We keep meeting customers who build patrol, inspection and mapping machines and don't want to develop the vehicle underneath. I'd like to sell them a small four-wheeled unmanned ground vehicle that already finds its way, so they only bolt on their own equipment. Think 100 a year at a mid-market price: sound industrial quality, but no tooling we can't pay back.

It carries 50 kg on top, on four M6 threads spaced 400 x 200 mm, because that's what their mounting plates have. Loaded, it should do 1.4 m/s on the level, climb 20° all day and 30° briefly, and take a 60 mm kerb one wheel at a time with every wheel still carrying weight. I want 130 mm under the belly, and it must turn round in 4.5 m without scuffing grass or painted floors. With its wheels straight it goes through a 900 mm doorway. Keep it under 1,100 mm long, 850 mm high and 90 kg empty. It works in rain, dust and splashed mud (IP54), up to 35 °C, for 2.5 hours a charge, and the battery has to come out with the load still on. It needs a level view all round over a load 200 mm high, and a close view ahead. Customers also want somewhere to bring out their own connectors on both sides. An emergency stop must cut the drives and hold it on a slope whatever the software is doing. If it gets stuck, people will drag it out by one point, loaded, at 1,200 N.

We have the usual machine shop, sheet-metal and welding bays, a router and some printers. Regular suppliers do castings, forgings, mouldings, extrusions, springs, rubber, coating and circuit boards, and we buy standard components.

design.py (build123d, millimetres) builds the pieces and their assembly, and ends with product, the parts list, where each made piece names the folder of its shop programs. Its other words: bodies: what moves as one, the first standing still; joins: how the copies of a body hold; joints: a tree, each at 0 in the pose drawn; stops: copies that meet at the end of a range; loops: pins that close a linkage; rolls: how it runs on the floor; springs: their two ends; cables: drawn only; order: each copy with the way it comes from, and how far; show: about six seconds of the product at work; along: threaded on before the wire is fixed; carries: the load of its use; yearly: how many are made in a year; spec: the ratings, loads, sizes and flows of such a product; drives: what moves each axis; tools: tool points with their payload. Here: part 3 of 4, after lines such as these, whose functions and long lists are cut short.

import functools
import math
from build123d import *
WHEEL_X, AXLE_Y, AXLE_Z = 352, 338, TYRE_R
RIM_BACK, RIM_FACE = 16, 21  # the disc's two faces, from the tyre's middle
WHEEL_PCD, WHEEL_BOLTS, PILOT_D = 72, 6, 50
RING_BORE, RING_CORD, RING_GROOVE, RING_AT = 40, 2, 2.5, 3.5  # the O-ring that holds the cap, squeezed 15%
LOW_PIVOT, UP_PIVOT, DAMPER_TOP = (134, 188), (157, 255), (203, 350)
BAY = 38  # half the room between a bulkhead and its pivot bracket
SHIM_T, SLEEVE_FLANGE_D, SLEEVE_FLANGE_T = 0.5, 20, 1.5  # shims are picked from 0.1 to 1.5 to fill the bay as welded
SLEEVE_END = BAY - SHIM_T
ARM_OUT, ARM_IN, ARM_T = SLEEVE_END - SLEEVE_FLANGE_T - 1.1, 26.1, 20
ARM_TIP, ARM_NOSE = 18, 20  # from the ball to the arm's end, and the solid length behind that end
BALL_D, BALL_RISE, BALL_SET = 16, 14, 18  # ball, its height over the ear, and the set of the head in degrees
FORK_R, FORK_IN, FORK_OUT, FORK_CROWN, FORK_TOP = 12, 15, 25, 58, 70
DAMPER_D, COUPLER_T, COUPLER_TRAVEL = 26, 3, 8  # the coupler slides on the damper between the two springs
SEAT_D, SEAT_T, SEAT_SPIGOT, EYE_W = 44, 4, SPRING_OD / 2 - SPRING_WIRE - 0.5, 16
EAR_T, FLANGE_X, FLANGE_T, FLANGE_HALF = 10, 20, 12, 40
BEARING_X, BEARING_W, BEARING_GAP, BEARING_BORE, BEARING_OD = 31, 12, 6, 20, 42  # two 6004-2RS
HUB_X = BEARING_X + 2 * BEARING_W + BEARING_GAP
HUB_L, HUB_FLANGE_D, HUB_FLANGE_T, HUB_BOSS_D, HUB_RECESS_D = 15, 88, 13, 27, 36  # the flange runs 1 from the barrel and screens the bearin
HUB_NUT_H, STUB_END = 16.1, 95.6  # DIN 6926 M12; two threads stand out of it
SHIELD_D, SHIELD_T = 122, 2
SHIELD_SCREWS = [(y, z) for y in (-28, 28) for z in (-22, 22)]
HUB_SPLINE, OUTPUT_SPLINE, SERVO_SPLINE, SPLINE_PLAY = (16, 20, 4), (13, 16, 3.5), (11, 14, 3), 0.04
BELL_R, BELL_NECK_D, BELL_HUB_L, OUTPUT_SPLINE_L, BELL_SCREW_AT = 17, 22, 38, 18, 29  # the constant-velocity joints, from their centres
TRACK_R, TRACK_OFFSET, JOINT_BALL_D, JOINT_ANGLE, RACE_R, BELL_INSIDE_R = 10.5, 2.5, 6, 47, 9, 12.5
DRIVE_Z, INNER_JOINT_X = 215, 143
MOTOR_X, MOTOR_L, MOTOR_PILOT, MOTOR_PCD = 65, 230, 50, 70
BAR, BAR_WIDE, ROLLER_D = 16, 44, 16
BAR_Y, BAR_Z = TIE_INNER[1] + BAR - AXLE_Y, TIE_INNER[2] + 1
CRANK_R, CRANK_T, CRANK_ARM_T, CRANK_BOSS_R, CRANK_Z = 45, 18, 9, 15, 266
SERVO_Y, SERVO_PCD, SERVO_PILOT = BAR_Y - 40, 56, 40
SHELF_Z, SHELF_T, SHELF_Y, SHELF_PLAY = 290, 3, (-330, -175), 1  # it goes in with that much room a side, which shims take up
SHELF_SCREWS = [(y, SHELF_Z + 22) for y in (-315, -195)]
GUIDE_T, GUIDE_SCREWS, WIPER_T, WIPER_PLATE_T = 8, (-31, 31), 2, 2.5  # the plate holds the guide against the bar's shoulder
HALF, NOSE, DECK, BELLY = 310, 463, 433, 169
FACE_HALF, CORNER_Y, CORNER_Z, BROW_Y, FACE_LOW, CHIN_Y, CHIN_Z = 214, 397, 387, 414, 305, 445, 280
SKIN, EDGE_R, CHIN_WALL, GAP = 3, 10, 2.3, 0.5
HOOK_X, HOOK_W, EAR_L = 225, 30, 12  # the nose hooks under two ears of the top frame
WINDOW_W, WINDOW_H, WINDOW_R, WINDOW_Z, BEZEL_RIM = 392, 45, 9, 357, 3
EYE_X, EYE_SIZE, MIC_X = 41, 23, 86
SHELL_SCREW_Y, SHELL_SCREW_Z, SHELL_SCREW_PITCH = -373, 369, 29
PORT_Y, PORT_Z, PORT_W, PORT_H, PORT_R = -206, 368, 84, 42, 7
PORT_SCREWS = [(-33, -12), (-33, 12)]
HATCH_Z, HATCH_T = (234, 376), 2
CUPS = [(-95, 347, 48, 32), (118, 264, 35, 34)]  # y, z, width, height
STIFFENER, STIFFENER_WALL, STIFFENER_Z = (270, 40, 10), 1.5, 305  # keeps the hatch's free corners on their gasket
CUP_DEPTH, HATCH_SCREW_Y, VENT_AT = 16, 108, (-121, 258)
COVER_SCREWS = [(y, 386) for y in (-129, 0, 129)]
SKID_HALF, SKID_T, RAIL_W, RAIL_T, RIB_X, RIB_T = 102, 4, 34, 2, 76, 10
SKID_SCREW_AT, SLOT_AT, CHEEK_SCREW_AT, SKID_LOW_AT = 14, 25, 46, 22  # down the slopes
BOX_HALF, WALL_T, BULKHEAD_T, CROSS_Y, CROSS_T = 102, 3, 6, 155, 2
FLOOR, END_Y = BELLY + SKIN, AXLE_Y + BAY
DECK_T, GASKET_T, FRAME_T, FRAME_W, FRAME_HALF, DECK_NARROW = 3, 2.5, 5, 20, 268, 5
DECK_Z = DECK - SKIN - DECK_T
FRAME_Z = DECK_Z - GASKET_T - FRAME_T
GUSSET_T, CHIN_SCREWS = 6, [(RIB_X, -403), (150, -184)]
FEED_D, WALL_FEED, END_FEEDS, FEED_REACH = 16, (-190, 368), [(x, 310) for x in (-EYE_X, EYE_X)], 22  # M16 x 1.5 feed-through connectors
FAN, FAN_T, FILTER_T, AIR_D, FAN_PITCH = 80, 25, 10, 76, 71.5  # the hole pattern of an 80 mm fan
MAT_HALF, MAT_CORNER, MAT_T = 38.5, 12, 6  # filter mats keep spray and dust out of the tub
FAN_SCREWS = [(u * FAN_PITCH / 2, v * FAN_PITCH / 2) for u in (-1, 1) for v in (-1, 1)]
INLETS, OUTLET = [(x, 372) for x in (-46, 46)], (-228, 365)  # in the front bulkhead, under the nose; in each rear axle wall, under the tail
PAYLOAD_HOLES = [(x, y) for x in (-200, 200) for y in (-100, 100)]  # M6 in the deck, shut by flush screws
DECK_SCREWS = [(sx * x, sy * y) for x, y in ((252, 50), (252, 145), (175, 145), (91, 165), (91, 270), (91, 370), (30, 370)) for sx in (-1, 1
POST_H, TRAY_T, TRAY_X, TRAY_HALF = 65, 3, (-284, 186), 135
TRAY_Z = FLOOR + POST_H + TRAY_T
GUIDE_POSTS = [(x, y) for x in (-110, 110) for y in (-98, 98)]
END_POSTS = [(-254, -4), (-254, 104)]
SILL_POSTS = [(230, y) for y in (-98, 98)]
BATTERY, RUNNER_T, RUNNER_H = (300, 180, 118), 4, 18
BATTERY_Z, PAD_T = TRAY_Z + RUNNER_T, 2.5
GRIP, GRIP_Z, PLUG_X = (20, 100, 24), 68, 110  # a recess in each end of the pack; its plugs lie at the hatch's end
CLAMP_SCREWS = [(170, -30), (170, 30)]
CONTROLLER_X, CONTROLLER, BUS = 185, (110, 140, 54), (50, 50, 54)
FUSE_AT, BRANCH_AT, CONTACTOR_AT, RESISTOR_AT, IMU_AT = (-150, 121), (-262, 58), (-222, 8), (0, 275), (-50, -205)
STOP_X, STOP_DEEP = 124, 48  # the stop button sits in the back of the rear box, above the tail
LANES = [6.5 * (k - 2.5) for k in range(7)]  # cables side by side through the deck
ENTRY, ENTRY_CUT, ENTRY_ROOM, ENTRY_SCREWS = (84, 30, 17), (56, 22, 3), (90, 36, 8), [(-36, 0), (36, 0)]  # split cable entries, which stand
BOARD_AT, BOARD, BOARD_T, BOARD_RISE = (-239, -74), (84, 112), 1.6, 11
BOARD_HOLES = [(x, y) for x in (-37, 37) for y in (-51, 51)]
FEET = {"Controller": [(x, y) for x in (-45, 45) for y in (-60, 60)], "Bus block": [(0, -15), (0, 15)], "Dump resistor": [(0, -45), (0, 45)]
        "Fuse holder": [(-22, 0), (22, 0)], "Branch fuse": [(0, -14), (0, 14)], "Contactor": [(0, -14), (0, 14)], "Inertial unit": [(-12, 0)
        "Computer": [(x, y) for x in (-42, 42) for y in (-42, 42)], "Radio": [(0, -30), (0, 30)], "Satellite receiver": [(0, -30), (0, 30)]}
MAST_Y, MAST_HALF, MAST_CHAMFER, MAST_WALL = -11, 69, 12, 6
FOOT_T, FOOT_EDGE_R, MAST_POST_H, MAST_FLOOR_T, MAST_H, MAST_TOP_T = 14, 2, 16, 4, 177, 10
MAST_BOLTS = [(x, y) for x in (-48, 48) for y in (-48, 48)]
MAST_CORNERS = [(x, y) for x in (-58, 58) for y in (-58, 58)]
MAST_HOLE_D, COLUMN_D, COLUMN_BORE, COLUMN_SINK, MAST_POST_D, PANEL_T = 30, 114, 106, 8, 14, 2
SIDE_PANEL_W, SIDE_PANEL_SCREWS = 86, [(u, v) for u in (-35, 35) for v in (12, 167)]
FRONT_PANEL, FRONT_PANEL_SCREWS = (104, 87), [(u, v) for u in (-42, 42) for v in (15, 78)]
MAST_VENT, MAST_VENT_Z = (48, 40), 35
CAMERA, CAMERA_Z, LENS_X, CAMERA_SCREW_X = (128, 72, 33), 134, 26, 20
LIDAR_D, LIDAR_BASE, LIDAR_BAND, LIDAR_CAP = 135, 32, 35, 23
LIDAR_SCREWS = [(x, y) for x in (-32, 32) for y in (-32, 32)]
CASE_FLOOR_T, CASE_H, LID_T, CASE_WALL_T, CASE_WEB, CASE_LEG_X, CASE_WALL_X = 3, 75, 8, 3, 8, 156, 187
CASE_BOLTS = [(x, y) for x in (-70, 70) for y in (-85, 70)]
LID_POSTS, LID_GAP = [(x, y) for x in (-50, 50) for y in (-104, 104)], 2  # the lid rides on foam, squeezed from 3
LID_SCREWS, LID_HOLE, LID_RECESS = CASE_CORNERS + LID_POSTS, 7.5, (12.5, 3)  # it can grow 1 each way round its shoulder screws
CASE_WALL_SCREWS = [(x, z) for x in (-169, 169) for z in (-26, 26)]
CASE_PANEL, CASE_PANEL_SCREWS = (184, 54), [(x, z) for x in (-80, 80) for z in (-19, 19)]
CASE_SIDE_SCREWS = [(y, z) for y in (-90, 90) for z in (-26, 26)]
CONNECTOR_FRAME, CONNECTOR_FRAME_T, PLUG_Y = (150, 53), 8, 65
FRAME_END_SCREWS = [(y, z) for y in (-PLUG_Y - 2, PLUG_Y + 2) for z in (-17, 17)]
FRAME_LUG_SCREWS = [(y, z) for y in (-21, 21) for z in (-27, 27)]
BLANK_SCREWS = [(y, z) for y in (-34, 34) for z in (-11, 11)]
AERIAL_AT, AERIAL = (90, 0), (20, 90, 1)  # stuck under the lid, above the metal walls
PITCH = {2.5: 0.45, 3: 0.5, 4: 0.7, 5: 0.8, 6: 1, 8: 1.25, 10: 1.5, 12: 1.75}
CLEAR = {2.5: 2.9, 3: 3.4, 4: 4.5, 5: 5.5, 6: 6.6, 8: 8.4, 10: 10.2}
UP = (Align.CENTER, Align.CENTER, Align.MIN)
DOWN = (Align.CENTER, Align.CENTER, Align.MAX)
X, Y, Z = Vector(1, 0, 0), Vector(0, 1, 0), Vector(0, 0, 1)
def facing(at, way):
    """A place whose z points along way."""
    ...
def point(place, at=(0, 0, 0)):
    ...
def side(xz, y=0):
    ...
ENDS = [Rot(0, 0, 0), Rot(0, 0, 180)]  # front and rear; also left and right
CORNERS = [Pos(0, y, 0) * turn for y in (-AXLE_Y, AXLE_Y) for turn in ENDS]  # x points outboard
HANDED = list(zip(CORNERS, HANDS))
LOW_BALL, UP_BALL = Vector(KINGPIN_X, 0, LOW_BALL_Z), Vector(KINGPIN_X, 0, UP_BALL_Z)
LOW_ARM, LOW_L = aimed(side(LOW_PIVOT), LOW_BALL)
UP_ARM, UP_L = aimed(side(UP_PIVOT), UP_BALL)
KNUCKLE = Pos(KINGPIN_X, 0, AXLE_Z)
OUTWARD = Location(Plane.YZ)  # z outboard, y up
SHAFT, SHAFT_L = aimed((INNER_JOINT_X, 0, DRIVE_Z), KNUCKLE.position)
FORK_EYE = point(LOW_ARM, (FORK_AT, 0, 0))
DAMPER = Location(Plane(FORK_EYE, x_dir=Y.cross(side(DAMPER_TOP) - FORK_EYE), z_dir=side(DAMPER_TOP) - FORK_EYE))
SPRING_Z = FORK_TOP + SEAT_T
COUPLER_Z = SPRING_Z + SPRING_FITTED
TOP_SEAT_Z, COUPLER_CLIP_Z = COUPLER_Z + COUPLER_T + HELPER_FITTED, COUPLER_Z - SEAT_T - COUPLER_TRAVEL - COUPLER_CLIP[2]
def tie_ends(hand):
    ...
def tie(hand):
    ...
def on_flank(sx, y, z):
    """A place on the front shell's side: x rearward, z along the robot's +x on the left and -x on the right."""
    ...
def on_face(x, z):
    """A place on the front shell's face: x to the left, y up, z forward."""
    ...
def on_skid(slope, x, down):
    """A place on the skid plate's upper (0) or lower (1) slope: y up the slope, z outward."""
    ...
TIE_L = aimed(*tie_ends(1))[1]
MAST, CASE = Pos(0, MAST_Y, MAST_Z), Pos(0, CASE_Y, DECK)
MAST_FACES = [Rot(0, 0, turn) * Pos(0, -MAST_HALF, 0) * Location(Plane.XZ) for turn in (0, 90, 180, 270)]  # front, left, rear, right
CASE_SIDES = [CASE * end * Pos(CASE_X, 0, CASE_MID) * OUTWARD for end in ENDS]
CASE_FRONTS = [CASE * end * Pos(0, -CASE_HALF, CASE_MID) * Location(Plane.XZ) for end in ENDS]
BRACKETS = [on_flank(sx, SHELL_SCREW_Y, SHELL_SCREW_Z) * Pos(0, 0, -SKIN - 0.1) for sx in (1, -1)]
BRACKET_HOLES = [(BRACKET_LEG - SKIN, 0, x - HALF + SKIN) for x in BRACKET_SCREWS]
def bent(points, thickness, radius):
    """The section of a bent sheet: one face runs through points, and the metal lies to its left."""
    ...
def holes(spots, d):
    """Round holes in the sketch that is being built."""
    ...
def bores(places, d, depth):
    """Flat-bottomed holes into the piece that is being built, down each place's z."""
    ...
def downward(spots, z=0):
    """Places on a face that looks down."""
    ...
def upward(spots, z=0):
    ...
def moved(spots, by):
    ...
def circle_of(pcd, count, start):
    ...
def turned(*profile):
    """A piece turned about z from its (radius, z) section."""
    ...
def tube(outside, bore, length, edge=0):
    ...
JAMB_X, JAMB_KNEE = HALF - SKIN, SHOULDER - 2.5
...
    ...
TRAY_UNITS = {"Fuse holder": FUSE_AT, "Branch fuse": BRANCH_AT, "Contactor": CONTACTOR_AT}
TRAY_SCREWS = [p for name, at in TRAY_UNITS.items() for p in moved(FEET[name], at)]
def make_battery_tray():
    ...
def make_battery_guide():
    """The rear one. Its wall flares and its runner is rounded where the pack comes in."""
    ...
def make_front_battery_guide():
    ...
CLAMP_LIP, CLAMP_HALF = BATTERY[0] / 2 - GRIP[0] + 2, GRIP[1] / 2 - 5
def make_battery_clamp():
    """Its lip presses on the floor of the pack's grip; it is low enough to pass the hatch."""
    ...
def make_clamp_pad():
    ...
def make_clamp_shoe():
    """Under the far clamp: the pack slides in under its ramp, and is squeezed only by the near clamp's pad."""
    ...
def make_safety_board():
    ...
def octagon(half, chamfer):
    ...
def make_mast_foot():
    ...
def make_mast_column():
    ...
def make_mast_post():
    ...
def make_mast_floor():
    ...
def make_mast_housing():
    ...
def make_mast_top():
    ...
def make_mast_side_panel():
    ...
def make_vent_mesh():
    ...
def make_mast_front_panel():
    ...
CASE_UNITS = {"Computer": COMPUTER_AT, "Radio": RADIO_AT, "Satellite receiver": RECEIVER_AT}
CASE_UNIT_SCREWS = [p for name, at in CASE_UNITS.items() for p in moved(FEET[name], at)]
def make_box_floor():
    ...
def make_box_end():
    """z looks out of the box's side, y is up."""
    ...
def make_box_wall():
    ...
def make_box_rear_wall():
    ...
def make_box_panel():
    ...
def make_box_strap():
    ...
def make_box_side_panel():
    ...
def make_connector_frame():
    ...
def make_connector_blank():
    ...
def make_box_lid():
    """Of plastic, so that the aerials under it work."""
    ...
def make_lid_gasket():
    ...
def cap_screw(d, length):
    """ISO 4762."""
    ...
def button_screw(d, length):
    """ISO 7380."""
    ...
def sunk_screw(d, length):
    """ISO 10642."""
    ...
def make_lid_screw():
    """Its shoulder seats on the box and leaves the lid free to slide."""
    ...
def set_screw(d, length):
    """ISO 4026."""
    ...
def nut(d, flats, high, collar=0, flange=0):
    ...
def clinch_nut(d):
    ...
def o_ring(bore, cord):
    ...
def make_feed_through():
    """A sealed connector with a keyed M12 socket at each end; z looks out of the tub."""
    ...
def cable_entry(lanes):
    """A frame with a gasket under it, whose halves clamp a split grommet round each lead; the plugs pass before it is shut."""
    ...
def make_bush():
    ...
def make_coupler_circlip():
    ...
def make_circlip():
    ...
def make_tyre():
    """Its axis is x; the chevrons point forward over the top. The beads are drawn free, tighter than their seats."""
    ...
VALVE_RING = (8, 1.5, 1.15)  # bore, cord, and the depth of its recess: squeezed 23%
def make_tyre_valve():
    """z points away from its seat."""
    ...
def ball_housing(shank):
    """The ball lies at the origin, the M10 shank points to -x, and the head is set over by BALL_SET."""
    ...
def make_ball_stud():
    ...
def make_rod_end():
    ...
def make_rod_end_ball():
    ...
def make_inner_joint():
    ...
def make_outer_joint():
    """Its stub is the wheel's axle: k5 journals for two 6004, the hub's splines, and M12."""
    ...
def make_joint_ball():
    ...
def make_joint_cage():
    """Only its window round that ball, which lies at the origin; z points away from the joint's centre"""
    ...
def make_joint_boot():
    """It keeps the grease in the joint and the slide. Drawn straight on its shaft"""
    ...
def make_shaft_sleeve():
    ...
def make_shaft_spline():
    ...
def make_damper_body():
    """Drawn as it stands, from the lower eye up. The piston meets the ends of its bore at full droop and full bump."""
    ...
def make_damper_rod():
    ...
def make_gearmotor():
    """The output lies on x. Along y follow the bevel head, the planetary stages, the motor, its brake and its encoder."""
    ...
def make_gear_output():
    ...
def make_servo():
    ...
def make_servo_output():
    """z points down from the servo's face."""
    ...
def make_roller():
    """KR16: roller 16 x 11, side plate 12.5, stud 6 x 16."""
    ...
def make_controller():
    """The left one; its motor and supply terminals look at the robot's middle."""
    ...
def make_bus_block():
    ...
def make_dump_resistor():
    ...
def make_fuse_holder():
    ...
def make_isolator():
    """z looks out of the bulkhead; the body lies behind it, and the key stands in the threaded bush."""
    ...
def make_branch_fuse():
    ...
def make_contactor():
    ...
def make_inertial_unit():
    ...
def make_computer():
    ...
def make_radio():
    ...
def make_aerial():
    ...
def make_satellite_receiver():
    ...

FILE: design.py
def make_battery():
    w, d, h = BATTERY
    with BuildPart() as pack:
        with BuildSketch():
            RectangleRounded(w, d, 8)
        extrude(amount=h)
        with Locations((PLUG_X, d / 2, 87)):  # keyed 175 A plug
            Box(44, 26, 22)
        with Locations((PLUG_X, -d / 2, 62)):  # charging plug
            Box(20, 20, 16)
        with BuildSketch(Plane((w / 2, 0, h - 20))):  # pull strap
            add(bent([(0, -50), (36, -50), (36, 50), (0, 50)], 2, 10))
        extrude(amount=15)
        with Locations((w / 2, 0, GRIP_Z), (-w / 2, 0, GRIP_Z)):
            Box(2 * GRIP[0], *GRIP[1:], align=UP, mode=Mode.SUBTRACT)
    return pack.part


def make_port_socket():
    at, w, h = PORT_OPENING
    with BuildPart() as socket:
        with Locations((0, 0, 0)):
            Box(PORT_W - 4, PORT_H - 4, 6, align=DOWN)
        with Locations((at, 0, 0)):
            Box(w - 10, h - 4, 22, align=DOWN)
            Box(w - 16, h - 8, 14, align=DOWN, mode=Mode.SUBTRACT)
        bores(upward(PORT_SCREWS), 4, 6)
    return socket.part


def make_fan():
    """It lies behind its wall and blows toward -z."""
    with BuildPart() as fan:
        with BuildSketch():
            RectangleRounded(FAN, FAN, 4)
            holes([(0, 0)], AIR_D)
            Circle(17)
            with PolarLocations(27, 7):
                Rectangle(26, 5, rotation=20)
        extrude(amount=-FAN_T)
        bores(upward(FAN_SCREWS), 4, FAN_T)
    return fan.part


def make_filter_mat():
    with BuildPart() as mat:
        with BuildSketch():
            add(octagon(MAT_HALF, MAT_CORNER))
        extrude(amount=MAT_T)
    return mat.part


def make_air_filter():
    """It holds its mat against the wall."""
    pocket = make_filter_mat()
    with BuildPart() as grille:
        with BuildSketch():
            RectangleRounded(FAN, FAN, 4)
            with GridLocations(0, 8, 1, 8):
                SlotOverall(62, 6, mode=Mode.SUBTRACT)
            holes(FAN_SCREWS, CLEAR[4])
        extrude(amount=FILTER_T)
        add(pocket, mode=Mode.SUBTRACT)
    return grille.part


def make_front_camera():
    """z looks out of the window from the bezel's back."""
    reach = BEZEL_DEPTH - WINDOW_SINK - 0.5
    with BuildPart() as camera:
        Box(48, 30, 3, align=DOWN)
        Box(28, 28, 20, align=DOWN)
        with BuildSketch():
            RectangleRounded(EYE_SIZE, EYE_SIZE, 3)
        extrude(amount=reach)
        bores([Pos(0, 0, reach)], 14, 2)
        with Locations((0, 0, reach - 7)):
            Sphere(6.5)
        bores(upward(EYE_SCREWS), CLEAR[3], 3)
    return camera.part


def make_stop_button():
    return turned((0, -STOP_DEEP), (10.5, -STOP_DEEP), (10.5, -16), (11, -16), (11, 0), (15, 0), (15, 9), (9, 9), (9, 15), (20, 15), (20, 24, 5), (0, 26))


def make_breather():
    with BuildPart() as vent:
        add(turned((0, -9), (6, -9), (6, 0), (8, 0), (8, 6, 2), (0, 6)))
        with Locations((0, 13, 2)):  # the tab of its rain cap
            Box(5, 16, 3)
    return vent.part


def make_camera_case():
    w, h, depth = CAMERA
    with BuildPart() as case:
        with BuildSketch():
            RectangleRounded(2 * (MAST_HALF - MAST_CHAMFER), h + 10, 8)
        extrude(amount=4)
        with BuildSketch():
            RectangleRounded(w, h, 16)
        extrude(amount=depth)
        chamfer(case.edges().group_by(Axis.Z)[-1], 1.5)
        with BuildSketch(Plane.XY.offset(depth)):
            RectangleRounded(w - 9, h - 9, 11.5)
        extrude(amount=-9, mode=Mode.SUBTRACT)
        Cylinder(8, 12, align=DOWN)
        bores(downward([(CAMERA_SCREW_X, 0), (-CAMERA_SCREW_X, 0)]), 4, 9)
    return case.part


def make_camera_face():
    w, h, _ = CAMERA
    with BuildPart() as face:
        with BuildSketch():
            RectangleRounded(w - 9, h - 9, 11.5)
            holes([(LENS_X, 0), (-LENS_X, 0)], 34)
            holes([(2 * LENS_X - 2, 0)], 4)
        extrude(amount=2)
    return face.part


def make_camera_lens():
    return turned((0, 0), (17, 0), (17, 4), (14.5, 4), (11, 1.5), (10, 1.5), (5, 3.2, 12), (0, 3.2))


def make_lidar_base():
    r = LIDAR_D / 2
    with BuildPart() as base:
        add(turned((0, 0), (r, 0, 1.5), (r, LIDAR_BASE, 3), (r - 7, LIDAR_BASE), (r - 7, 16), (8.05, 16), (8.05, 6), (0, 6)))
        Cylinder(8, 12, align=DOWN)
        bores(downward(LIDAR_SCREWS), 4, 10)
        bores([facing((0, -r, LIDAR_BASE / 2), -Y)], 3, 1)  # status lamp
    return base.part


def make_lidar_window():
    return tube(LIDAR_D - 6, LIDAR_D - 12, LIDAR_BAND)


def make_lidar_cap():
    r = LIDAR_D / 2
    return turned((r - 7, 0), (r, 0, 2.5), (r, LIDAR_CAP, 3), (0, LIDAR_CAP), (0, LIDAR_CAP - 4), (r - 7, LIDAR_CAP - 4))


def make_lidar_rotor():
    return turned((0, 6.1), (8, 6.1), (8, 18), (52, 18), (52, 24), (0, 24))


def make_lidar_head():
    """Emitters and receivers behind their two lenses, on the rotor's table."""
    with BuildPart() as head:
        add(turned((0, 24), (50, 24), (50, 78), (0, 78)))
        bores([facing((x, -50, LIDAR_BASE + LIDAR_BAND / 2), -Y) for x in (-16, 16)], 26, 14)
    return head.part


# ================================================================ where every copy stands
def each(frames, *places):
    """The same places in each of several frames."""
    return [frame * place for frame in frames for place in places]


def cornered(places):
    """The places that a function of a corner's hand gives, in all four corners."""
    return [corner * place for corner, hand in HANDED for place in places(hand)]


def on_side(sx, y, z, x=HALF):
    """A place on the centre section's side: x rearward, z outward."""
    return Location(Plane((sx * x, y, z), x_dir=Y, z_dir=X * sx))


SIDES, HERE, UPRIGHT = (1, -1), [Location()], Location(Plane.XZ)
AXLES, WHEELS = each(CORNERS, KNUCKLE * OUTWARD), each(CORNERS, Pos(WHEEL_X, 0, AXLE_Z) * OUTWARD)
OUTPUTS = each(CORNERS, Pos(0, 0, DRIVE_Z) * OUTWARD)
INNER_BELLS = each(OUTPUTS, Pos(0, 0, INNER_JOINT_X) * Rot(0, 180, 0))
SHAFT_ENDS = [SHAFT * OUTWARD, SHAFT * Pos(SHAFT_L, 0, 0) * Rot(0, 0, 180) * OUTWARD]  # z runs from each joint along the shaft
JOINT_BALLS = each(CORNERS, *[facing(end.position + Y * TRACK_R, Y) for end in SHAFT_ENDS])
ARM_TIPS = [LOW_ARM * Pos(LOW_L, 0, 0), UP_ARM * Pos(UP_L, 0, 0)]
BEARINGS = each(AXLES, Pos(0, 0, BEARING_X), Pos(0, 0, HUB_X - BEARING_W))
SERVO, CRANK = Pos(0, SERVO_Y, SHELF_Z + SHELF_T), Pos(0, SERVO_Y, CRANK_Z)
SERVO_OUT = SERVO * Rot(0, 180, 0)
GUIDES = [on_side(sx, BAR_Y, BAR_Z, BOX_HALF) for sx in SIDES]
INSERTS = [on_flank(sx, PORT_Y, PORT_Z) for sx in SIDES]
FANS = [Pos(x, -END_Y, z) * UPRIGHT for x, z in INLETS]
FILTERS = each(FANS, Pos(0, 0, BULKHEAD_T)) + [on_side(sx, -OUTLET[0], OUTLET[1], BOX_HALF) for sx in SIDES]
WINDOW = on_face(0, WINDOW_Z)
EYES = each([WINDOW], *[Pos(sx * EYE_X, 0, -BEZEL_DEPTH) for sx in SIDES])
BREATHERS = [Location(Plane((sx * HALF, *VENT_AT), x_dir=Y * sx, z_dir=X * sx)) for sx in SIDES]
CHEEKS = each(ENDS, on_skid(0, 0, 0) * Pos(0, 0, -SKID_T))
TRAY, FOOT = Pos(0, 0, TRAY_Z), Pos(0, MAST_Y, DECK)
CLAMP_LIPS = each(ENDS, Pos(CLAMP_LIP + 7, 0, BATTERY_Z + GRIP_Z + PAD_T))
LID = CASE * Pos(0, 0, CASE_FLOOR_T + CASE_H + LID_GAP)
LIDAR = MAST * Pos(0, 0, MAST_H + MAST_TOP_T)
STEREO = MAST * MAST_FACES[0] * Pos(0, CAMERA_Z, 0)
SIDE_PANELS = each([MAST], *MAST_FACES[1:])
ENTRIES = upward(ENTRY_SPOTS, DECK_Z + DECK_T)
STOP, ISOLATOR = CASE_FRONTS[1] * Pos(-STOP_X, 0, 0), ENDS[1] * Pos(0, -END_Y - BULKHEAD_T, WINDOW_Z) * UPRIGHT

CUP_FLOORS = [on_side(sx, math.copysign(HATCH_SCREW_Y, y), z, HALF - CUP_DEPTH + 2) for sx in SIDES for y, z, _, _ in CUPS]
BOLT_REACH = BAY + BULKHEAD_T

PLACES = {
    "Belly pan": HERE,
    "Cross wall": each(ENDS, *[Pos(0, sy * (CROSS_Y + CROSS_T / 2), 0) * UPRIGHT for sy in (-1, 1)]),
    "Front axle wall": [Pos(sx * (BOX_HALF - WALL_T / 2), 0, 0) * OUTWARD for sx in SIDES],
    "Rear axle wall": [ENDS[1] * Pos(-sx * (BOX_HALF - WALL_T / 2), 0, 0) * OUTWARD for sx in SIDES],
    "Bulkhead": [Pos(0, -END_Y, 0) * UPRIGHT],
    "Rear bulkhead": [ENDS[1] * Pos(0, -END_Y, 0) * UPRIGHT],
    "Pivot bracket": cornered(lambda h: [Pos(0, h * (BAY + BULKHEAD_T / 2), 0) * UPRIGHT]),
    "Toe lug": cornered(lambda h: [Pos(0, h * TOE_LUG_Y, 0) * UPRIGHT])[2:],
    "Arch gusset": [Pos(0, 0, CHIN_Z - GUSSET_T / 2) * Rot(a, b, 0) for a in (0, 180) for b in (0, 180)],
    "Nose rib": each(ENDS, Pos(RIB_X, 0, 0), Pos(-RIB_X, 0, 0)),
    "Hatch frame": ENDS,
    "Hatch lug": [Location(Plane((sx * (HALF - CUP_DEPTH - GUSSET_T / 2), math.copysign(HATCH_SCREW_Y, y), z), x_dir=Y * y, z_dir=X * sx)) for sx in SIDES for y, z, _, _ in CUPS],
    "Top frame": [Pos(0, 0, FRAME_Z)],
    "Deck gasket": [Pos(0, 0, FRAME_Z + FRAME_T)],
    "Deck spacer": upward(DECK_SCREWS, FRAME_Z + FRAME_T),
    "Deck plate": [Pos(0, 0, DECK_Z)],
    "Deck screw": upward(DECK_SCREWS, DECK_Z + DECK_T),
    "Deck nut": downward(DECK_NUTS, DECK_Z),
    "Feed-through": [facing((BOX_HALF, *WALL_FEED), X)] + [facing((x, -END_Y - BULKHEAD_T, z), -Y) for x, z in END_FEEDS],
    "Power feed-through": [facing((-BOX_HALF, *WALL_FEED), -X)],
    "Feed-through nut": [facing((sx * (BOX_HALF - WALL_T), *WALL_FEED), X * -sx) for sx in SIDES],
    "Mast cable entry": ENTRIES[:1],
    "Box cable entry": ENTRIES[1:],
    "Entry screw": each(ENTRIES, *upward(ENTRY_SCREWS, ENTRY[2])),
    "Entry nut": each(ENTRIES, *downward(ENTRY_SCREWS, -DECK_T)),
    "Box spacer": each([CASE], *upward(CASE_BOLTS, -SKIN)),
    # skin
    "Front shell": ENDS[:1],
    "Rear shell": ENDS[1:],
    "Shell screw": each(ENDS, *shell_screws()),
    "Shell hook": [Pos(sx * HOOK_X, 0, 0) * OUTWARD for sx in SIDES],
    "Shell nut": each(each(ENDS, *BRACKETS), *downward([(0, v * SHELL_SCREW_PITCH / 2) for v in (-1, 1)], -SKIN)),
    "Chin": ENDS,
    "Chin screw": each(ENDS, *[Pos(sx * x, y, CHIN_Z + CHIN_WALL) for x, y in CHIN_SCREWS for sx in SIDES]),
    "Shell bracket": each(ENDS, *BRACKETS),
    "Bracket screw": each(each(ENDS, *BRACKETS), *[facing(p, -X) for p in BRACKET_HOLES]),
    "Fan": FANS,
    "Air filter": FILTERS,
    "Filter mat": FILTERS,
    "Fan screw": each(FILTERS[:2], *upward(FAN_SCREWS, FILTER_T)),
    "Outlet screw": each(FILTERS[2:], *upward(FAN_SCREWS, FILTER_T)),
    "Outlet nut": each(FILTERS[2:], *downward(FAN_SCREWS, -WALL_T)),
    "Centre cover": HERE,
    "Cover screw": [on_side(sx, y, z) for sx in SIDES for y, z in COVER_SCREWS],
    "Cover nut": [facing((sx * (JAMB_X - SKIN), y, z), X * -sx) for sx in SIDES for y, z in COVER_SCREWS],
    "Payload screw": upward(PAYLOAD_HOLES, DECK),
    "Hatch stiffener": [on_side(sx, 0, STIFFENER_Z, HALF - HATCH_T - STIFFENER[2] / 2) for sx in SIDES],
    "Hatch": [Pos(sx * (HALF - HATCH_T / 2), 0, 0) * OUTWARD for sx in SIDES],
    "Hatch gasket": [on_side(sx, 0, sum(HATCH_Z) / 2, JAMB_X) for sx in SIDES],
    "Upper cup": [on_side(sx, *CUPS[0][:2]) for sx in SIDES],
    "Lower cup": [on_side(sx, *CUPS[1][:2]) for sx in SIDES],
    "Sealing washer": CUP_FLOORS,
    "Hatch screw": each(CUP_FLOORS, Pos(0, 0, 1)),
    "Breather": BREATHERS,
    "Breather nut": each(BREATHERS, *downward([(0, 0)], -HATCH_T)),
    "Shoulder insert": INSERTS,
    "Service socket": each(INSERTS[:1], Pos(0, 0, -PORT_DEPTH)),
    "Charging socket": each(INSERTS[1:], Pos(0, 0, -PORT_DEPTH)),
    "Socket screw": each(INSERTS, *upward(PORT_SCREWS)),
    "Bezel": [WINDOW],
    "Window": [WINDOW * Pos(0, 0, -WINDOW_T - WINDOW_SINK)],
    "Front camera": EYES,
    "Front camera screw": each(EYES, *downward(EYE_SCREWS, -3)),
    "Stop button": [STOP],
    "Isolator": [ISOLATOR],
    "Panel nut": [STOP * facing((0, 0, -CASE_WALL_T), -Z), ISOLATOR],
    "Cheek plate": CHEEKS,
    "Cheek screw": each(CHEEKS, *[Pos(sx * RIB_X, -CHEEK_SCREW_AT, 0) for sx in SIDES]),
    "Skid plate": ENDS,
    "Left skid rail": ENDS,
    "Right skid rail": ENDS,
    "Skid screw": each(ENDS, *skid_screws(RIB_X, RAIL_T), *skid_screws(-RIB_X, RAIL_T)),
    "Hitch screw": each(CHEEKS, *upward(SLOT_SCREWS)),
    # drives
    "Gearmotor": cornered(lambda h: [Pos(0, 0, DRIVE_Z) * Rot(90 - 90 * h, 0, 0)]),
    "Gear output": OUTPUTS,
    "Motor screw": each(OUTPUTS, *upward(circle_of(MOTOR_PCD, 4, 45), BOX_HALF)),
    "Inner joint": INNER_BELLS,
    "Outer joint": AXLES,
    "Joint ball": JOINT_BALLS,
    "Joint cage": JOINT_BALLS,
    "Joint boot": each(CORNERS, *SHAFT_ENDS),
    "Joint screw": each(INNER_BELLS, facing((0, -OUTPUT_SPLINE[1] / 2 - 5, BELL_SCREW_AT), -Y)),
    "Shaft sleeve": each(CORNERS, SHAFT_ENDS[0]),
    "Shaft spline": each(CORNERS, SHAFT_ENDS[1]),
    # suspension
    "Lower arm": each(CORNERS, LOW_ARM),
    "Upper arm": each(CORNERS, UP_ARM),
    "Bush": each(CORNERS, *[place * facing((0, s * y, 0), Y * s) for place, y in ((LOW_ARM, ARM_OUT), (UP_ARM, ARM_OUT), (DAMPER, FORK_OUT)) for s in SIDES]),
    "Pivot sleeve": each(CORNERS, *[facing(side(p), Y * s) for p in PIVOTS for s in SIDES]),
    "Fork sleeve": cornered(lambda h: [facing(FORK_EYE - Y * h * ARM_OUT, Y * h)]),
    "Pivot bolt": cornered(lambda h: [facing(side(p, -h * (BOLT_REACH + 1.6)), -Y * h) for p in PIVOTS]),
    "Fork bolt": cornered(lambda h: [facing(FORK_EYE - Y * h * (ARM_OUT + 1.6), -Y * h)]),
    "Pivot shim": each(CORNERS, *[facing(side(p, s * SLEEVE_END), Y * s) for p in PIVOTS for s in SIDES]),
    "Washer": cornered(lambda h: [*[facing(side(p, -h * BOLT_REACH), -Y * h) for p in PIVOTS], facing(FORK_EYE - Y * h * ARM_OUT, -Y * h)]),
    "Pivot nut": cornered(lambda h: [*[facing(side(p, h * BOLT_REACH), Y * h) for p in PIVOTS], facing(FORK_EYE + Y * h * ARM_OUT, Y * h)]),
    "Ball joint": each(CORNERS, *ARM_TIPS),
    "Ball stud": each(CORNERS, Pos(LOW_BALL), Pos(UP_BALL)),
    "Shank nut": each(each(CORNERS, *ARM_TIPS), facing((-ARM_TIP - ARM_NOSE, 0, 0), -X)),
    "Stud nut": cornered(lambda h: [facing(ball - Z * (BALL_RISE + EAR_T), -Z) for ball in (LOW_BALL, UP_BALL, tie_ends(h)[1])]),
    "Damper body": each(CORNERS, DAMPER),
    "Damper rod": each(CORNERS, DAMPER),
    "Coupler circlip": each(CORNERS, DAMPER * Pos(0, 0, COUPLER_CLIP_Z)),
    "Damper fork": each(CORNERS, DAMPER),
    "Spring seat": each(CORNERS, DAMPER * Pos(0, 0, FORK_TOP)),
    "Spring": each(CORNERS, DAMPER * Pos(0, 0, SPRING_Z)),
    "Helper spring": each(CORNERS, DAMPER * Pos(0, 0, COUPLER_Z + COUPLER_T)),
    "Spring coupler": each(CORNERS, DAMPER * Pos(0, 0, COUPLER_Z)),
    "Damper spacer": each(CORNERS, *[facing(side(DAMPER_TOP, s * (EYE_W / 2 + 0.1)), Y * s) for s in SIDES]),
    "Tie rod": cornered(lambda h: [tie(h) * Pos(TIE_L - ARM_TIP - TIE_ROD_L, 0, 0) * OUTWARD]),
    "Tie joint": cornered(lambda h: [tie(h) * Pos(TIE_L, 0, 0)]),
    "Tie stud": cornered(lambda h: [Pos(tie_ends(h)[1])]),
    "Rod end": cornered(lambda h: [tie(h)]),
    "Rod end ball": cornered(lambda h: [facing(tie_ends(h)[0], Y * h)]),
    "Toe locknut": cornered(lambda h: [tie(h) * facing((TIE_L - ARM_TIP - TIE_ROD_L, 0, 0), -X)]),
    "Steering bolt": cornered(lambda h: [facing(tie_ends(h)[0] + Y * h * (BAR / 2 + BAR), Y * h)])[:2],
    "Toe bolt": cornered(lambda h: [facing(tie_ends(h)[0] + Y * h * (BAR / 2 + BULKHEAD_T), Y * h)])[2:],
    "Rod end nut": cornered(lambda h: [facing(tie_ends(h)[0] - Y * h * BAR / 2, -Y * h)]),
    # hubs and wheels
    "Left knuckle": [corner * KNUCKLE for corner, hand in HANDED if hand > 0],
    "Right knuckle": [corner * KNUCKLE for corner, hand in HANDED if hand < 0],
    "Dust shield": each(AXLES, Pos(0, 0, FLANGE_X + FLANGE_T)),
    "Shield screw": each(AXLES, *upward(SHIELD_SCREWS, FLANGE_X + FLANGE_T + SHIELD_T)),
    "Bearing outer": BEARINGS,
    "Bearing inner": BEARINGS,
    "Inner spacer": each(AXLES, Pos(0, 0, BEARING_X + BEARING_W)),
    "Outer spacer": each(AXLES, Pos(0, 0, BEARING_X + BEARING_W)),
    "Circlip": each(AXLES, Pos(0, 0, HUB_X + 0.05)),
    "Hub": each(AXLES, Pos(0, 0, HUB_X)),
    "Cap ring": each(AXLES, Pos(0, 0, HUB_X + RING_Z)),
    "Hub nut": each(AXLES, Pos(0, 0, HUB_X + HUB_L)),
    "Rim": WHEELS,
    "Tyre": [Pos(wheel.position) for wheel in WHEELS],
    "Tyre valve": each(WHEELS, VALVE),
    "Valve ring": each(WHEELS, VALVE * Pos(0, 0, VALVE_RING[2] / 2)),
    "Wheel bolt": each(WHEELS, *upward(circle_of(WHEEL_PCD, WHEEL_BOLTS, 90), RIM_FACE)),
    "Hub cap": each(WHEELS, Pos(0, 0, RIM_FACE)),
    # steering
    "Steering bar": [Pos(0, BAR_Y, BAR_Z)],
    "Bar guide": GUIDES,
    "Bar wiper": each(GUIDES, Pos(0, 0, GUIDE_T)),
    "Wiper plate": each(GUIDES, Pos(0, 0, GUIDE_T + WIPER_T)),
    "Guide screw": each(GUIDES, *[Pos(y, 0, GUIDE_T + WIPER_T + WIPER_PLATE_T) for y in GUIDE_SCREWS]),
    "Guide nut": each(GUIDES, *downward([(y, 0) for y in GUIDE_SCREWS], -WALL_T)),
    "Shelf nut": [facing((sx * (BOX_HALF - WALL_T - SHELF_PLAY - SHELF_T), y, z), X * -sx) for sx in SIDES for y, z in SHELF_SCREWS],
    "Servo shelf": [Pos(0, 0, SHELF_Z)],
    "Shelf screw": [on_side(sx, y, z, BOX_HALF) for sx in SIDES for y, z in SHELF_SCREWS],
    "Shelf shim": [facing((sx * (BOX_HALF - WALL_T), y, z), X * -sx) for sx in SIDES for y, z in SHELF_SCREWS],
    "Servo": [SERVO],
    "Servo output": [SERVO_OUT],
    "Servo screw": each([SERVO], *downward(circle_of(SERVO_PCD, 4, 45), -SHELF_T)),
    "Bellcrank": [CRANK],
    "Crank screw": [CRANK * facing((0, -SERVO_SPLINE[1] / 2 - 8, CRANK_SCREW_Z), -Y)],
    "Roller": [CRANK * Pos(0, CRANK_R, 0)],
    "Roller nut": [CRANK * Pos(0, CRANK_R, CRANK_ARM_T)],
    # electrics
    "Controller": each(ENDS, Pos(CONTROLLER_X, 0, FLOOR)),
    "Bus block": [Pos(0, 0, FLOOR)],
    "Dump resistor": [Pos(*RESISTOR_AT, FLOOR)],
    "Floor screw": downward(FLOOR_SCREWS, BELLY),
    "Tray post": upward(FLOOR_POSTS, FLOOR),
    "Post screw": downward(FLOOR_POSTS, BELLY) + upward(END_POSTS, TRAY_Z),
    "Sill spacer": upward(SILL_POSTS, FLOOR + POST_H),
    "Battery tray": [TRAY],
    "Battery guide": [TRAY],
    "Front battery guide": [TRAY],
    "Battery guide screw": upward(GUIDE_POSTS + SILL_POSTS, TRAY_Z + RUNNER_H),
    "Battery": [Pos(0, 0, BATTERY_Z)],
    "Battery clamp": each(ENDS, TRAY),
    "Clamp pad": CLAMP_LIPS[:1],
    "Clamp shoe": CLAMP_LIPS[1:],
    "Clamp screw": each(ENDS, *upward(CLAMP_SCREWS, TRAY_Z + SKIN)),
    "Clamp nut": each(ENDS, *downward(CLAMP_SCREWS, TRAY_Z - TRAY_T)),
    **{name: [TRAY * Pos(*at, 0)] for name, at in TRAY_UNITS.items()},
    "Inertial unit": [Pos(*IMU_AT, SHELF_Z + SHELF_T)],
    "Unit screw": downward(TRAY_SCREWS, TRAY_Z - TRAY_T) + downward(moved(FEET["Inertial unit"], IMU_AT), SHELF_Z),
    "Standoff": upward(moved(BOARD_HOLES, BOARD_AT), TRAY_Z - TRAY_T),
    "Safety board": [Pos(*BOARD_AT, TRAY_Z + BOARD_RISE)],
    "Board screw": upward(moved(BOARD_HOLES, BOARD_AT), TRAY_Z + BOARD_RISE + BOARD_T),
    # mast
    "Mast foot": [FOOT],
    "Mast column": [FOOT * Pos(0, 0, FOOT_T - COLUMN_SINK)],
    "Mast post": each([FOOT], *upward(MAST_BOLTS, FOOT_T)),
    "Mast floor": [MAST],
    "Mast floor screw": each([MAST], *downward(MAST_CORNERS, -MAST_FLOOR_T)),
    "Mast bolt": each([MAST], *upward(MAST_BOLTS)),
    "Mast housing": [MAST],
    "Mast top": [MAST * Pos(0, 0, MAST_H)],
    "Mast top screw": each([LIDAR], *upward(MAST_CORNERS)),
    "Mast side panel": SIDE_PANELS,
    "Vent mesh": each(SIDE_PANELS, Pos(0, MAST_VENT_Z, -PANEL_T)),
    "Mast front panel": [MAST * MAST_FACES[0]],
    "Panel screw": each([MAST * MAST_FACES[0]], *upward(FRONT_PANEL_SCREWS)) + each(SIDE_PANELS, *upward(SIDE_PANEL_SCREWS)),
    "Camera case": [STEREO],
    "Camera face": [STEREO * Pos(0, 0, CAMERA[2] - 9)],
    "Camera lens": each([STEREO], *[Pos(sx * LENS_X, 0, CAMERA[2] - 9) for sx in SIDES]),
    "Camera screw": each([STEREO], *downward([(sx * CAMERA_SCREW_X, 0) for sx in SIDES], -MAST_WALL)),
    "Lidar base": [LIDAR],
    "Lidar rotor": [LIDAR],
    "Lidar head": [LIDAR],
    "Lidar window": [LIDAR * Pos(0, 0, LIDAR_BASE)],
    "Lidar cap": [LIDAR * Pos(0, 0, LIDAR_BASE + LIDAR_BAND)],
    "Lidar screw": each([LIDAR], *downward(LIDAR_SCREWS, -MAST_TOP_T)),
    # rear box
    "Box floor": [CASE],
    "Box floor screw": each([CASE], *downward(LID_SCREWS + CASE_UNIT_SCREWS)),
    "Box bolt": each([CASE], *upward(CASE_BOLTS, CASE_FLOOR_T)),
    "Box end": CASE_SIDES,
    "Box wall": CASE_FRONTS[:1],
    "Box rear wall": CASE_FRONTS[1:],
    "Box strap": each(CASE_FRONTS, *[Pos(x, 0, 0) for x, _ in CASE_WALL_SCREWS[::2]]),
    "Box wall screw": each(CASE_FRONTS, *upward(CASE_WALL_SCREWS, 1)),
    "Box panel": CASE_FRONTS,
    "Box panel screw": each(CASE_FRONTS, *upward(CASE_PANEL_SCREWS, SKIN)),
    "Box panel nut": each(CASE_FRONTS, *downward(CASE_PANEL_SCREWS, -CASE_WALL_T)),
    "Box side panel": CASE_SIDES,
    "Box side screw": each(CASE_SIDES, *upward(CASE_SIDE_SCREWS)),
    "Connector frame": CASE_SIDES,
    "Frame screw": each(CASE_SIDES, *upward(FRAME_END_SCREWS + FRAME_LUG_SCREWS, CONNECTOR_FRAME_T)),
    "Frame plug": each(CASE_SIDES, *[Pos(s * PLUG_Y, 0, 0) for s in SIDES]),
    "Connector blank": each(CASE_SIDES, Pos(0, 0, -PANEL_T)),
    "Blank screw": each(CASE_SIDES, *upward(BLANK_SCREWS)),
    "Box lid": [LID],
    "Lid gasket": [LID],
    "Lid screw": each([LID], *upward(LID_SCREWS, LID_T - LID_RECESS[1])),
    "Lid post": each([CASE], *upward(LID_POSTS, CASE_FLOOR_T)),
    "Aerial": [LID * Pos(*AERIAL_AT, 0)],
    **{name: [CASE * Pos(*at, CASE_FLOOR_T)] for name, at in CASE_UNITS.items()},
}


def placed(name, piece):
    return [place * piece for place in PLACES[name]]


if __name__ == "__main__":
    assembly = Compound(children=[
        *placed("Belly pan", make_belly_pan()),  # Belly pan
        *placed("Cross wall", make_cross_wall()),  # Cross wall
        *placed("Front axle wall", make_front_axle_wall()),  # Front axle wall
        *placed("Rear axle wall", make_rear_axle_wall()),  # Rear axle wall
        *placed("Bulkhead", make_bulkhead()),  # Bulkhead
        *placed("Rear bulkhead", make_rear_bulkhead()),  # Rear bulkhead
        *placed("Pivot bracket", make_pivot_bracket()),  # Pivot bracket
        *placed("Toe lug", make_toe_lug()),  # Toe lug
        *placed("Arch gusset", make_arch_gusset()),  # Arch gusset
        *placed("Nose rib", make_nose_rib()),  # Nose rib
        *placed("Hatch frame", make_hatch_frame()),  # Hatch frame
        *placed("Hatch lug", make_hatch_lug()),  # Hatch lug
        *placed("Top frame", make_top_frame()),  # Top frame
        *placed("Deck gasket", make_deck_gasket()),  # Deck gasket
        *placed("Deck spacer", tube(8, 4.3, GASKET_T)),  # Deck spacer
        *placed("Deck plate", make_deck_plate()),  # Deck plate
        *placed("Deck screw", sunk_screw(4, 12)),  # Deck screw
        *placed("Deck nut", clinch_nut(6)),  # Deck nut
        *placed("Feed-through", make_feed_through()),  # Feed-through
        *placed("Power feed-through", make_feed_through()),  # Power feed-through
        *placed("Feed-through nut", nut(FEED_D, 19, 3)),  # Feed-through nut
        *placed("Mast cable entry", cable_entry(LANES[2:4])),  # Mast cable entry
        *placed("Box cable entry", cable_entry(LANES)),  # Box cable entry
        *placed("Entry screw", button_screw(4, 25)),  # Entry screw
        *placed("Entry nut", clinch_nut(4)),  # Entry nut
        *placed("Box spacer", tube(10, 6.4, SKIN)),  # Box spacer
        *placed("Front shell", make_front_shell()),  # Front shell
        *placed("Rear shell", make_rear_shell()),  # Rear shell
        *placed("Shell screw", button_screw(4, 10)),  # Shell screw
        *placed("Shell hook", make_shell_hook()),  # Shell hook
        *placed("Shell nut", clinch_nut(4)),  # Shell nut
        *placed("Chin", make_chin()),  # Chin
        *placed("Chin screw", button_screw(4, 8)),  # Chin screw
        *placed("Shell bracket", make_shell_bracket()),  # Shell bracket
        *placed("Bracket screw", button_screw(5, 10)),  # Bracket screw
        *placed("Fan", make_fan()),  # Fan
        *placed("Air filter", make_air_filter()),  # Air filter
        *placed("Filter mat", make_filter_mat()),  # Filter mat
        *placed("Fan screw", button_screw(4, 25)),  # Fan screw
        *placed("Outlet screw", button_screw(4, 16)),  # Outlet screw
        *placed("Outlet nut", clinch_nut(4)),  # Outlet nut
        *placed("Centre cover", make_centre_cover()),  # Centre cover
        *placed("Cover screw", button_screw(4, 10)),  # Cover screw
        *placed("Cover nut", clinch_nut(4)),  # Cover nut
        *placed("Payload screw", set_screw(6, 10)),  # Payload screw
        *placed("Hatch stiffener", make_hatch_stiffener()),  # Hatch stiffener
        *placed("Hatch", make_hatch()),  # Hatch
        *placed("Hatch gasket", make_hatch_gasket()),  # Hatch gasket
        *placed("Upper cup", make_upper_cup()),  # Upper cup
        *placed("Lower cup", make_lower_cup()),  # Lower cup
        *placed("Sealing washer", tube(10, 5.3, 1)),  # Sealing washer
        *placed("Hatch screw", button_screw(5, 10)),  # Hatch screw
        *placed("Breather", make_breather()),  # Breather
        *placed("Breather nut", nut(12, 18, 6)),  # Breather nut
        *placed("Shoulder insert", make_shoulder_insert()),  # Shoulder insert
        *placed("Service socket", make_port_socket()),  # Service socket
        *placed("Charging socket", make_port_socket()),  # Charging socket
        *placed("Socket screw", button_screw(4, 16)),  # Socket screw
        *placed("Bezel", make_bezel()),  # Bezel
        *placed("Window", make_window()),  # Window
        *placed("Front camera", make_front_camera()),  # Front camera
        *placed("Front camera screw", cap_screw(3, 10)),  # Front camera screw
        *placed("Stop button", make_stop_button()),  # Stop button
        *placed("Isolator", make_isolator()),  # Isolator
        *placed("Panel nut", nut(22, 28, 6)),  # Panel nut
        *placed("Cheek plate", make_cheek_plate()),  # Cheek plate
        *placed("Cheek screw", sunk_screw(5, 20)),  # Cheek screw
        *placed("Skid plate", make_skid_plate()),  # Skid plate
        *placed("Left skid rail", make_left_skid_rail()),  # Left skid rail
        *placed("Right skid rail", make_right_skid_rail()),  # Right skid rail
        *placed("Skid screw", button_screw(5, 16)),  # Skid screw
        *placed("Hitch screw", button_screw(5, 10)),  # Hitch screw
        *placed("Gearmotor", make_gearmotor()),  # Gearmotor
        *placed("Gear output", make_gear_output()),  # Gear output
        *placed("Motor screw", cap_screw(5, 12)),  # Motor screw
        *placed("Inner joint", make_inner_joint()),  # Inner joint
        *placed("Outer joint", make_outer_joint()),  # Outer joint
        *placed("Joint ball", make_joint_ball()),  # Joint ball
        *placed("Joint cage", make_joint_cage()),  # Joint cage
        *placed("Joint boot", make_joint_boot()),  # Joint boot
        *placed("Joint screw", set_screw(5, 5)),  # Joint screw
        *placed("Shaft sleeve", make_shaft_sleeve()),  # Shaft sleeve
        *placed("Shaft spline", make_shaft_spline()),  # Shaft spline
        *placed("Lower arm", make_lower_arm()),  # Lower arm
        *placed("Upper arm", make_upper_arm()),  # Upper arm
        *placed("Bush", make_bush()),  # Bush
        *placed("Pivot sleeve", make_pivot_sleeve()),  # Pivot sleeve
        *placed("Fork sleeve", make_fork_sleeve()),  # Fork sleeve
        *placed("Pivot bolt", cap_screw(8, 100)),  # Pivot bolt
        *placed("Fork bolt", cap_screw(8, 90)),  # Fork bolt
        *placed("Pivot shim", tube(SLEEVE_FLANGE_D, CLEAR[8], SHIM_T)),  # Pivot shim
        *placed("Washer", tube(16, 8.4, 1.6)),  # Washer
        *placed("Pivot nut", nut(8, 13, 6.8, 9.2)),  # Pivot nut
        *placed("Ball joint", ball_housing(ARM_NOSE + 13)),  # Ball joint
        *placed("Ball stud", make_ball_stud()),  # Ball stud
        *placed("Shank nut", nut(10, 16, 8.4, 11.4)),  # Shank nut
        *placed("Stud nut", nut(8, 13, 6.8, 9.2)),  # Stud nut
        *placed("Damper body", make_damper_body()),  # Damper body
        *placed("Damper rod", make_damper_rod()),  # Damper rod
        *placed("Coupler circlip", make_coupler_circlip()),  # Coupler circlip
        *placed("Damper fork", make_damper_fork()),  # Damper fork
        *placed("Spring seat", make_spring_seat()),  # Spring seat
        *placed("Spring", make_spring()),  # Spring
        *placed("Helper spring", make_helper_spring()),  # Helper spring
        *placed("Spring coupler", make_spring_coupler()),  # Spring coupler
        *placed("Damper spacer", make_damper_spacer()),  # Damper spacer
        *placed("Tie rod", make_tie_rod()),  # Tie rod
        *placed("Tie joint", ball_housing(18)),  # Tie joint
        *placed("Tie stud", make_ball_stud()),  # Tie stud
        *placed("Rod end", make_rod_end()),  # Rod end
        *placed("Rod end ball", make_rod_end_ball()),  # Rod end ball
        *placed("Toe locknut", nut(8, 13, 4)),  # Toe locknut
        *placed("Steering bolt", cap_screw(8, 45)),  # Steering bolt
        *placed("Toe bolt", cap_screw(8, 35)),  # Toe bolt
        *placed("Rod end nut", nut(8, 13, 6.8, 9.2)),  # Rod end nut
        *placed("Left knuckle", make_left_knuckle()),  # Left knuckle
        *placed("Right knuckle", make_right_knuckle()),  # Right knuckle
        *placed("Dust shield", make_dust_shield()),  # Dust shield
        *placed("Shield screw", button_screw(4, 10)),  # Shield screw
        *placed("Bearing outer", tube(BEARING_OD, 27.6, BEARING_W, 0.3)),  # Bearing outer
        *placed("Bearing inner", tube(27, BEARING_BORE, BEARING_W)),  # Bearing inner
        *placed("Inner spacer", make_inner_spacer()),  # Inner spacer
        *placed("Outer spacer", make_outer_spacer()),  # Outer spacer

        *placed("Circlip", make_circlip()),  # Circlip
        *placed("Hub", make_hub()),  # Hub
        *placed("Cap ring", o_ring(RING_BORE, RING_CORD)),  # Cap ring
        *placed("Hub nut", nut(12, 18, 12, HUB_NUT_H, 26)),  # Hub nut
        *placed("Rim", make_rim()),  # Rim
        *placed("Tyre", make_tyre()),  # Tyre
        *placed("Tyre valve", make_tyre_valve()),  # Tyre valve
        *placed("Valve ring", o_ring(*VALVE_RING[:2])),  # Valve ring
        *placed("Wheel bolt", cap_screw(8, 16)),  # Wheel bolt
        *placed("Hub cap", make_hub_cap()),  # Hub cap
        *placed("Steering bar", make_steering_bar()),  # Steering bar
        *placed("Bar guide", make_bar_guide()),  # Bar guide
        *placed("Bar wiper", make_bar_wiper()),  # Bar wiper
        *placed("Wiper plate", make_wiper_plate()),  # Wiper plate
        *placed("Guide screw", button_screw(4, 20)),  # Guide screw
        *placed("Guide nut", clinch_nut(4)),  # Guide nut
        *placed("Shelf nut", clinch_nut(5)),  # Shelf nut
        *placed("Servo shelf", make_servo_shelf()),  # Servo shelf
        *placed("Shelf screw", button_screw(5, 10)),  # Shelf screw
        *placed("Shelf shim", tube(15, 5.3, SHELF_PLAY)),  # Shelf shim
        *placed("Servo", make_servo()),  # Servo
        *placed("Servo output", make_servo_output()),  # Servo output
        *placed("Servo screw", cap_screw(5, 12)),  # Servo screw
        *placed("Bellcrank", make_bellcrank()),  # Bellcrank
        *placed("Crank screw", set_screw(5, 8)),  # Crank screw
        *placed("Roller", make_roller()),  # Roller
        *placed("Roller nut", nut(6, 10, 5.2)),  # Roller nut
        *placed("Controller", make_controller()),  # Controller
        *placed("Bus block", make_bus_block()),  # Bus block
        *placed("Dump resistor", make_dump_resistor()),  # Dump resistor
        *placed("Floor screw", button_screw(4, 10)),  # Floor screw
        *placed("Tray post", nut(5, 10, POST_H)),  # Tray post
        *placed("Post screw", button_screw(5, 12)),  # Post screw
        *placed("Sill spacer", tube(10, 5.3, TRAY_T)),  # Sill spacer
        *placed("Battery tray", make_battery_tray()),  # Battery tray
        *placed("Battery guide", make_battery_guide()),  # Battery guide
        *placed("Front battery guide", make_front_battery_guide()),  # Front battery guide
        *placed("Battery guide screw", button_screw(5, 30)),  # Battery guide screw
        *placed("Battery", make_battery()),  # Battery
        *placed("Battery clamp", make_battery_clamp()),  # Battery clamp
        *placed("Clamp pad", make_clamp_pad()),  # Clamp pad
        *placed("Clamp shoe", make_clamp_shoe()),  # Clamp shoe
        *placed("Clamp screw", cap_screw(5, 10)),  # Clamp screw
        *placed("Clamp nut", clinch_nut(5)),  # Clamp nut
        *placed("Fuse holder", make_fuse_holder()),  # Fuse holder
        *placed("Branch fuse", make_branch_fuse()),  # Branch fuse
        *placed("Contactor", make_contactor()),  # Contactor
        *placed("Inertial unit", make_inertial_unit()),  # Inertial unit
        *placed("Unit screw", button_screw(4, 10)),  # Unit screw
        *placed("Standoff", tube(4.2, 3, TRAY_T + BOARD_RISE)),  # Standoff
        *placed("Safety board", make_safety_board()),  # Safety board
        *placed("Board screw", button_screw(3, 8)),  # Board screw
        *placed("Mast foot", make_mast_foot()),  # Mast foot
        *placed("Mast column", make_mast_column()),  # Mast column
        *placed("Mast post", make_mast_post()),  # Mast post
        *placed("Mast floor", make_mast_floor()),  # Mast floor
        *placed("Mast floor screw", sunk_screw(4, 12)),  # Mast floor screw
        *placed("Mast bolt", cap_screw(6, 45)),  # Mast bolt
        *placed("Mast housing", make_mast_housing()),  # Mast housing
        *placed("Mast top", make_mast_top()),  # Mast top
        *placed("Mast top screw", sunk_screw(4, 20)),  # Mast top screw
        *placed("Mast side panel", make_mast_side_panel()),  # Mast side panel
        *placed("Vent mesh", make_vent_mesh()),  # Vent mesh
        *placed("Mast front panel", make_mast_front_panel()),  # Mast front panel
        *placed("Panel screw", button_screw(4, 6)),  # Panel screw
        *placed("Camera case", make_camera_case()),  # Camera case
        *placed("Camera face", make_camera_face()),  # Camera face
        *placed("Camera lens", make_camera_lens()),  # Camera lens
        *placed("Camera screw", cap_screw(4, 12)),  # Camera screw
        *placed("Lidar base", make_lidar_base()),  # Lidar base
        *placed("Lidar rotor", make_lidar_rotor()),  # Lidar rotor
        *placed("Lidar head", make_lidar_head()),  # Lidar head
        *placed("Lidar window", make_lidar_window()),  # Lidar window
        *placed("Lidar cap", make_lidar_cap()),  # Lidar cap
        *placed("Lidar screw", cap_screw(4, 16)),  # Lidar screw
        *placed("Box floor", make_box_floor()),  # Box floor
        *placed("Box floor screw", sunk_screw(4, 10)),  # Box floor screw
        *placed("Box bolt", cap_screw(6, 14)),  # Box bolt
        *placed("Box end", make_box_end()),  # Box end
        *placed("Box wall", make_box_wall()),  # Box wall
        *placed("Box rear wall", make_box_rear_wall()),  # Box rear wall
        *placed("Box strap", make_box_strap()),  # Box strap
        *placed("Box wall screw", button_screw(4, 12)),  # Box wall screw
        *placed("Box panel", make_box_panel()),  # Box panel
        *placed("Box panel screw", button_screw(5, 10)),  # Box panel screw
        *placed("Box panel nut", clinch_nut(5)),  # Box panel nut
        *placed("Box side panel", make_box_side_panel()),  # Box side panel
        *placed("Box side screw", button_screw(4, 8)),  # Box side screw
        *placed("Connector frame", make_connector_frame()),  # Connector frame
        *placed("Frame screw", button_screw(4, 16)),  # Frame screw
        *placed("Frame plug", tube(12, 0, CONNECTOR_FRAME_T - 1, 0.5)),  # Frame plug
        *placed("Connector blank", make_connector_blank()),  # Connector blank
        *placed("Blank screw", button_screw(3, 8)),  # Blank screw
        *placed("Box lid", make_box_lid()),  # Box lid
        *placed("Lid gasket", make_lid_gasket()),  # Lid gasket
        *placed("Lid screw", make_lid_screw()),  # Lid screw
        *placed("Lid post", nut(4, 7, CASE_H)),  # Lid post
        *placed("Aerial", make_aerial()),  # Aerial
        *placed("Computer", make_computer()),  # Computer
        *placed("Radio", make_radio()),  # Radio
        *placed("Satellite receiver", make_satellite_receiver()),  # Satellite receiver
    ])


# ================================================================ the product's pieces
DARK, GREY, LIGHT, BLACK = "#55565a paint", "#717276 paint", "#b4b5b8 paint", "#252527 paint"
ANODISED, BLACK_STEEL = "#303033 anodised aluminium", "blackened steel"
GEARMOTOR = "brushless motor 24 V 300 W with right-angle planetary gear 30:1, spring brake, encoder and shaft seal"
SERVO_UNIT = "servo actuator 24 V 130 W, planetary 60:1, with driver and absolute encoder"
HALF_SHAFT = "telescopic half-shaft with two booted constant-velocity joints, 47 degrees, 150 N m, splined ends"
BALL_JOINT, TIE_JOINT = "sealed ball joint, shank M10 x 33, stud M8", "sealed ball joint, shank M10 x 18, stud M8"
ROD_END, SHOCK = "rod end M8, wide ball", "oil damper with spring seat and bump buffer, rod end M10"
LIDAR_UNIT, STEREO_UNIT = "16-beam lidar 12 V 10 W, spun by its own motor", "stereo camera 5 V 3 W, IP65"


def standard(name, finish=None):
    return {"bought": name, **({"finish": finish} if finish else {})}


def bought(name, finish, grams, material=None, threads=None):
    return {"bought": name, "finish": finish, "grams": grams, **({"material": material} if material else {}), **({"threads": threads} if threads else {})}


def inner(d, mouths, depth, pitch=None, male=False):
    return [{"male": male, "d": d, "pitch": pitch or PITCH[d], "from": point(mouth), "to": point(mouth, (0, 0, -depth))} for mouth in mouths]


def outer(d, root, length, pitch=None):
    return inner(d, [root], length, pitch, True)


PIECES = {
    "Belly pan": {"folder": "belly_pan", "material": "aluminium 5052-H32", "finish": LIGHT},
    "Cross wall": {"folder": "cross_wall", "material": "aluminium 5052-H32", "finish": BLACK},
    "Front axle wall": {"folder": "front_axle_wall", "material": "aluminium 5052-H32", "finish": BLACK},
    "Rear axle wall": {"folder": "rear_axle_wall", "material": "aluminium 5052-H32", "finish": BLACK},
    "Bulkhead": {"folder": "bulkhead", "material": "aluminium 5052-H32", "finish": BLACK},
    "Pivot bracket": {"folder": "pivot_bracket", "material": "aluminium 5052-H32", "finish": BLACK},
    "Toe lug": {"folder": "toe_lug", "material": "aluminium 5052-H32", "finish": BLACK},
    "Arch gusset": {"folder": "arch_gusset", "material": "aluminium 5052-H32", "finish": BLACK},
    "Nose rib": {"folder": "nose_rib", "material": "aluminium 5052-H32", "finish": BLACK},
    "Hatch frame": {"folder": "hatch_frame", "material": "aluminium 5052-H32", "finish": BLACK},
    "Hatch lug": {"folder": "hatch_lug", "material": "aluminium 5052-H32", "finish": BLACK},
    "Top frame": {"folder": "top_frame", "material": "aluminium 5052-H32", "finish": BLACK},
    "Deck gasket": {"folder": "deck_gasket", "material": "foam", "finish": "black foam"},
    "Deck plate": {"folder": "deck_plate", "material": "aluminium 5052-H32", "finish": "aluminium"},
    "Front shell": {"folder": "front_shell", "material": "ASA", "finish": DARK},
    "Rear shell": {"folder": "rear_shell", "material": "ASA", "finish": DARK},
    "Shell hook": {"folder": "shell_hook", "material": "ASA", "finish": "#3c3d40 plastic"},
    "Chin": {"folder": "chin", "material": "ASA", "finish": "#3c3d40 plastic"},
    "Shell bracket": {"folder": "shell_bracket", "material": "aluminium 5052-H32", "finish": "aluminium"},
    "Centre cover": {"folder": "centre_cover", "material": "aluminium 5052-H32", "finish": LIGHT},
    "Hatch stiffener": {"folder": "hatch_stiffener", "material": "aluminium 6063-T6", "finish": "aluminium"},
    "Hatch": {"folder": "hatch", "material": "aluminium 5052-H32", "finish": LIGHT},
    "Hatch gasket": {"folder": "hatch_gasket", "material": "foam", "finish": "black foam"},
    "Upper cup": {"folder": "upper_cup", "material": "aluminium 6061-T6", "finish": GREY},
    "Lower cup": {"folder": "lower_cup", "material": "aluminium 6061-T6", "finish": DARK},
    "Shoulder insert": {"folder": "shoulder_insert", "material": "ASA", "finish": "#58595d plastic"},
    "Bezel": {"folder": "bezel", "material": "ASA", "finish": "#2c2c2e plastic"},
    "Window": {"folder": "window", "material": "acrylic", "finish": "#060608 plastic"},
    "Cheek plate": {"folder": "cheek_plate", "material": "aluminium 6061-T6", "finish": ANODISED},
    "Skid plate": {"folder": "skid_plate", "material": "aluminium 5052-H32", "finish": DARK},
    "Left skid rail": {"folder": "left_skid_rail", "material": "aluminium 5052-H32", "finish": DARK},
    "Right skid rail": {"folder": "right_skid_rail", "material": "aluminium 5052-H32", "finish": DARK},
    "Lower arm": {"folder": "lower_arm", "material": "aluminium 6061-T6", "finish": ANODISED},
    "Upper arm": {"folder": "upper_arm", "material": "aluminium 6061-T6", "finish": ANODISED},
    "Pivot sleeve": {"folder": "pivot_sleeve", "material": "alloy steel 42CrMo4", "finish": "nickel"},
    "Fork sleeve": {"folder": "fork_sleeve", "material": "stainless steel 303", "finish": "stainless steel"},
    "Damper fork": {"folder": "damper_fork", "material": "aluminium 6061-T6", "finish": ANODISED},
    "Spring seat": {"folder": "spring_seat", "material": "aluminium 6061-T6", "finish": ANODISED},
    "Spring": {"folder": "spring", "material": "spring steel", "finish": BLACK},
    "Damper spacer": {"folder": "damper_spacer", "material": "acetal (POM)", "finish": "black plastic"},
    "Tie rod": {"folder": "tie_rod", "material": "aluminium 7075-T6", "finish": ANODISED},
    "Left knuckle": {"folder": "left_knuckle", "material": "aluminium 7075-T6", "finish": ANODISED},
    "Right knuckle": {"folder": "right_knuckle", "material": "aluminium 7075-T6", "finish": ANODISED},
    "Dust shield": {"folder": "dust_shield", "material": "aluminium 5052-H32", "finish": ANODISED},
    "Inner spacer": {"folder": "inner_spacer", "material": "stainless steel 303", "finish": "stainless steel"},
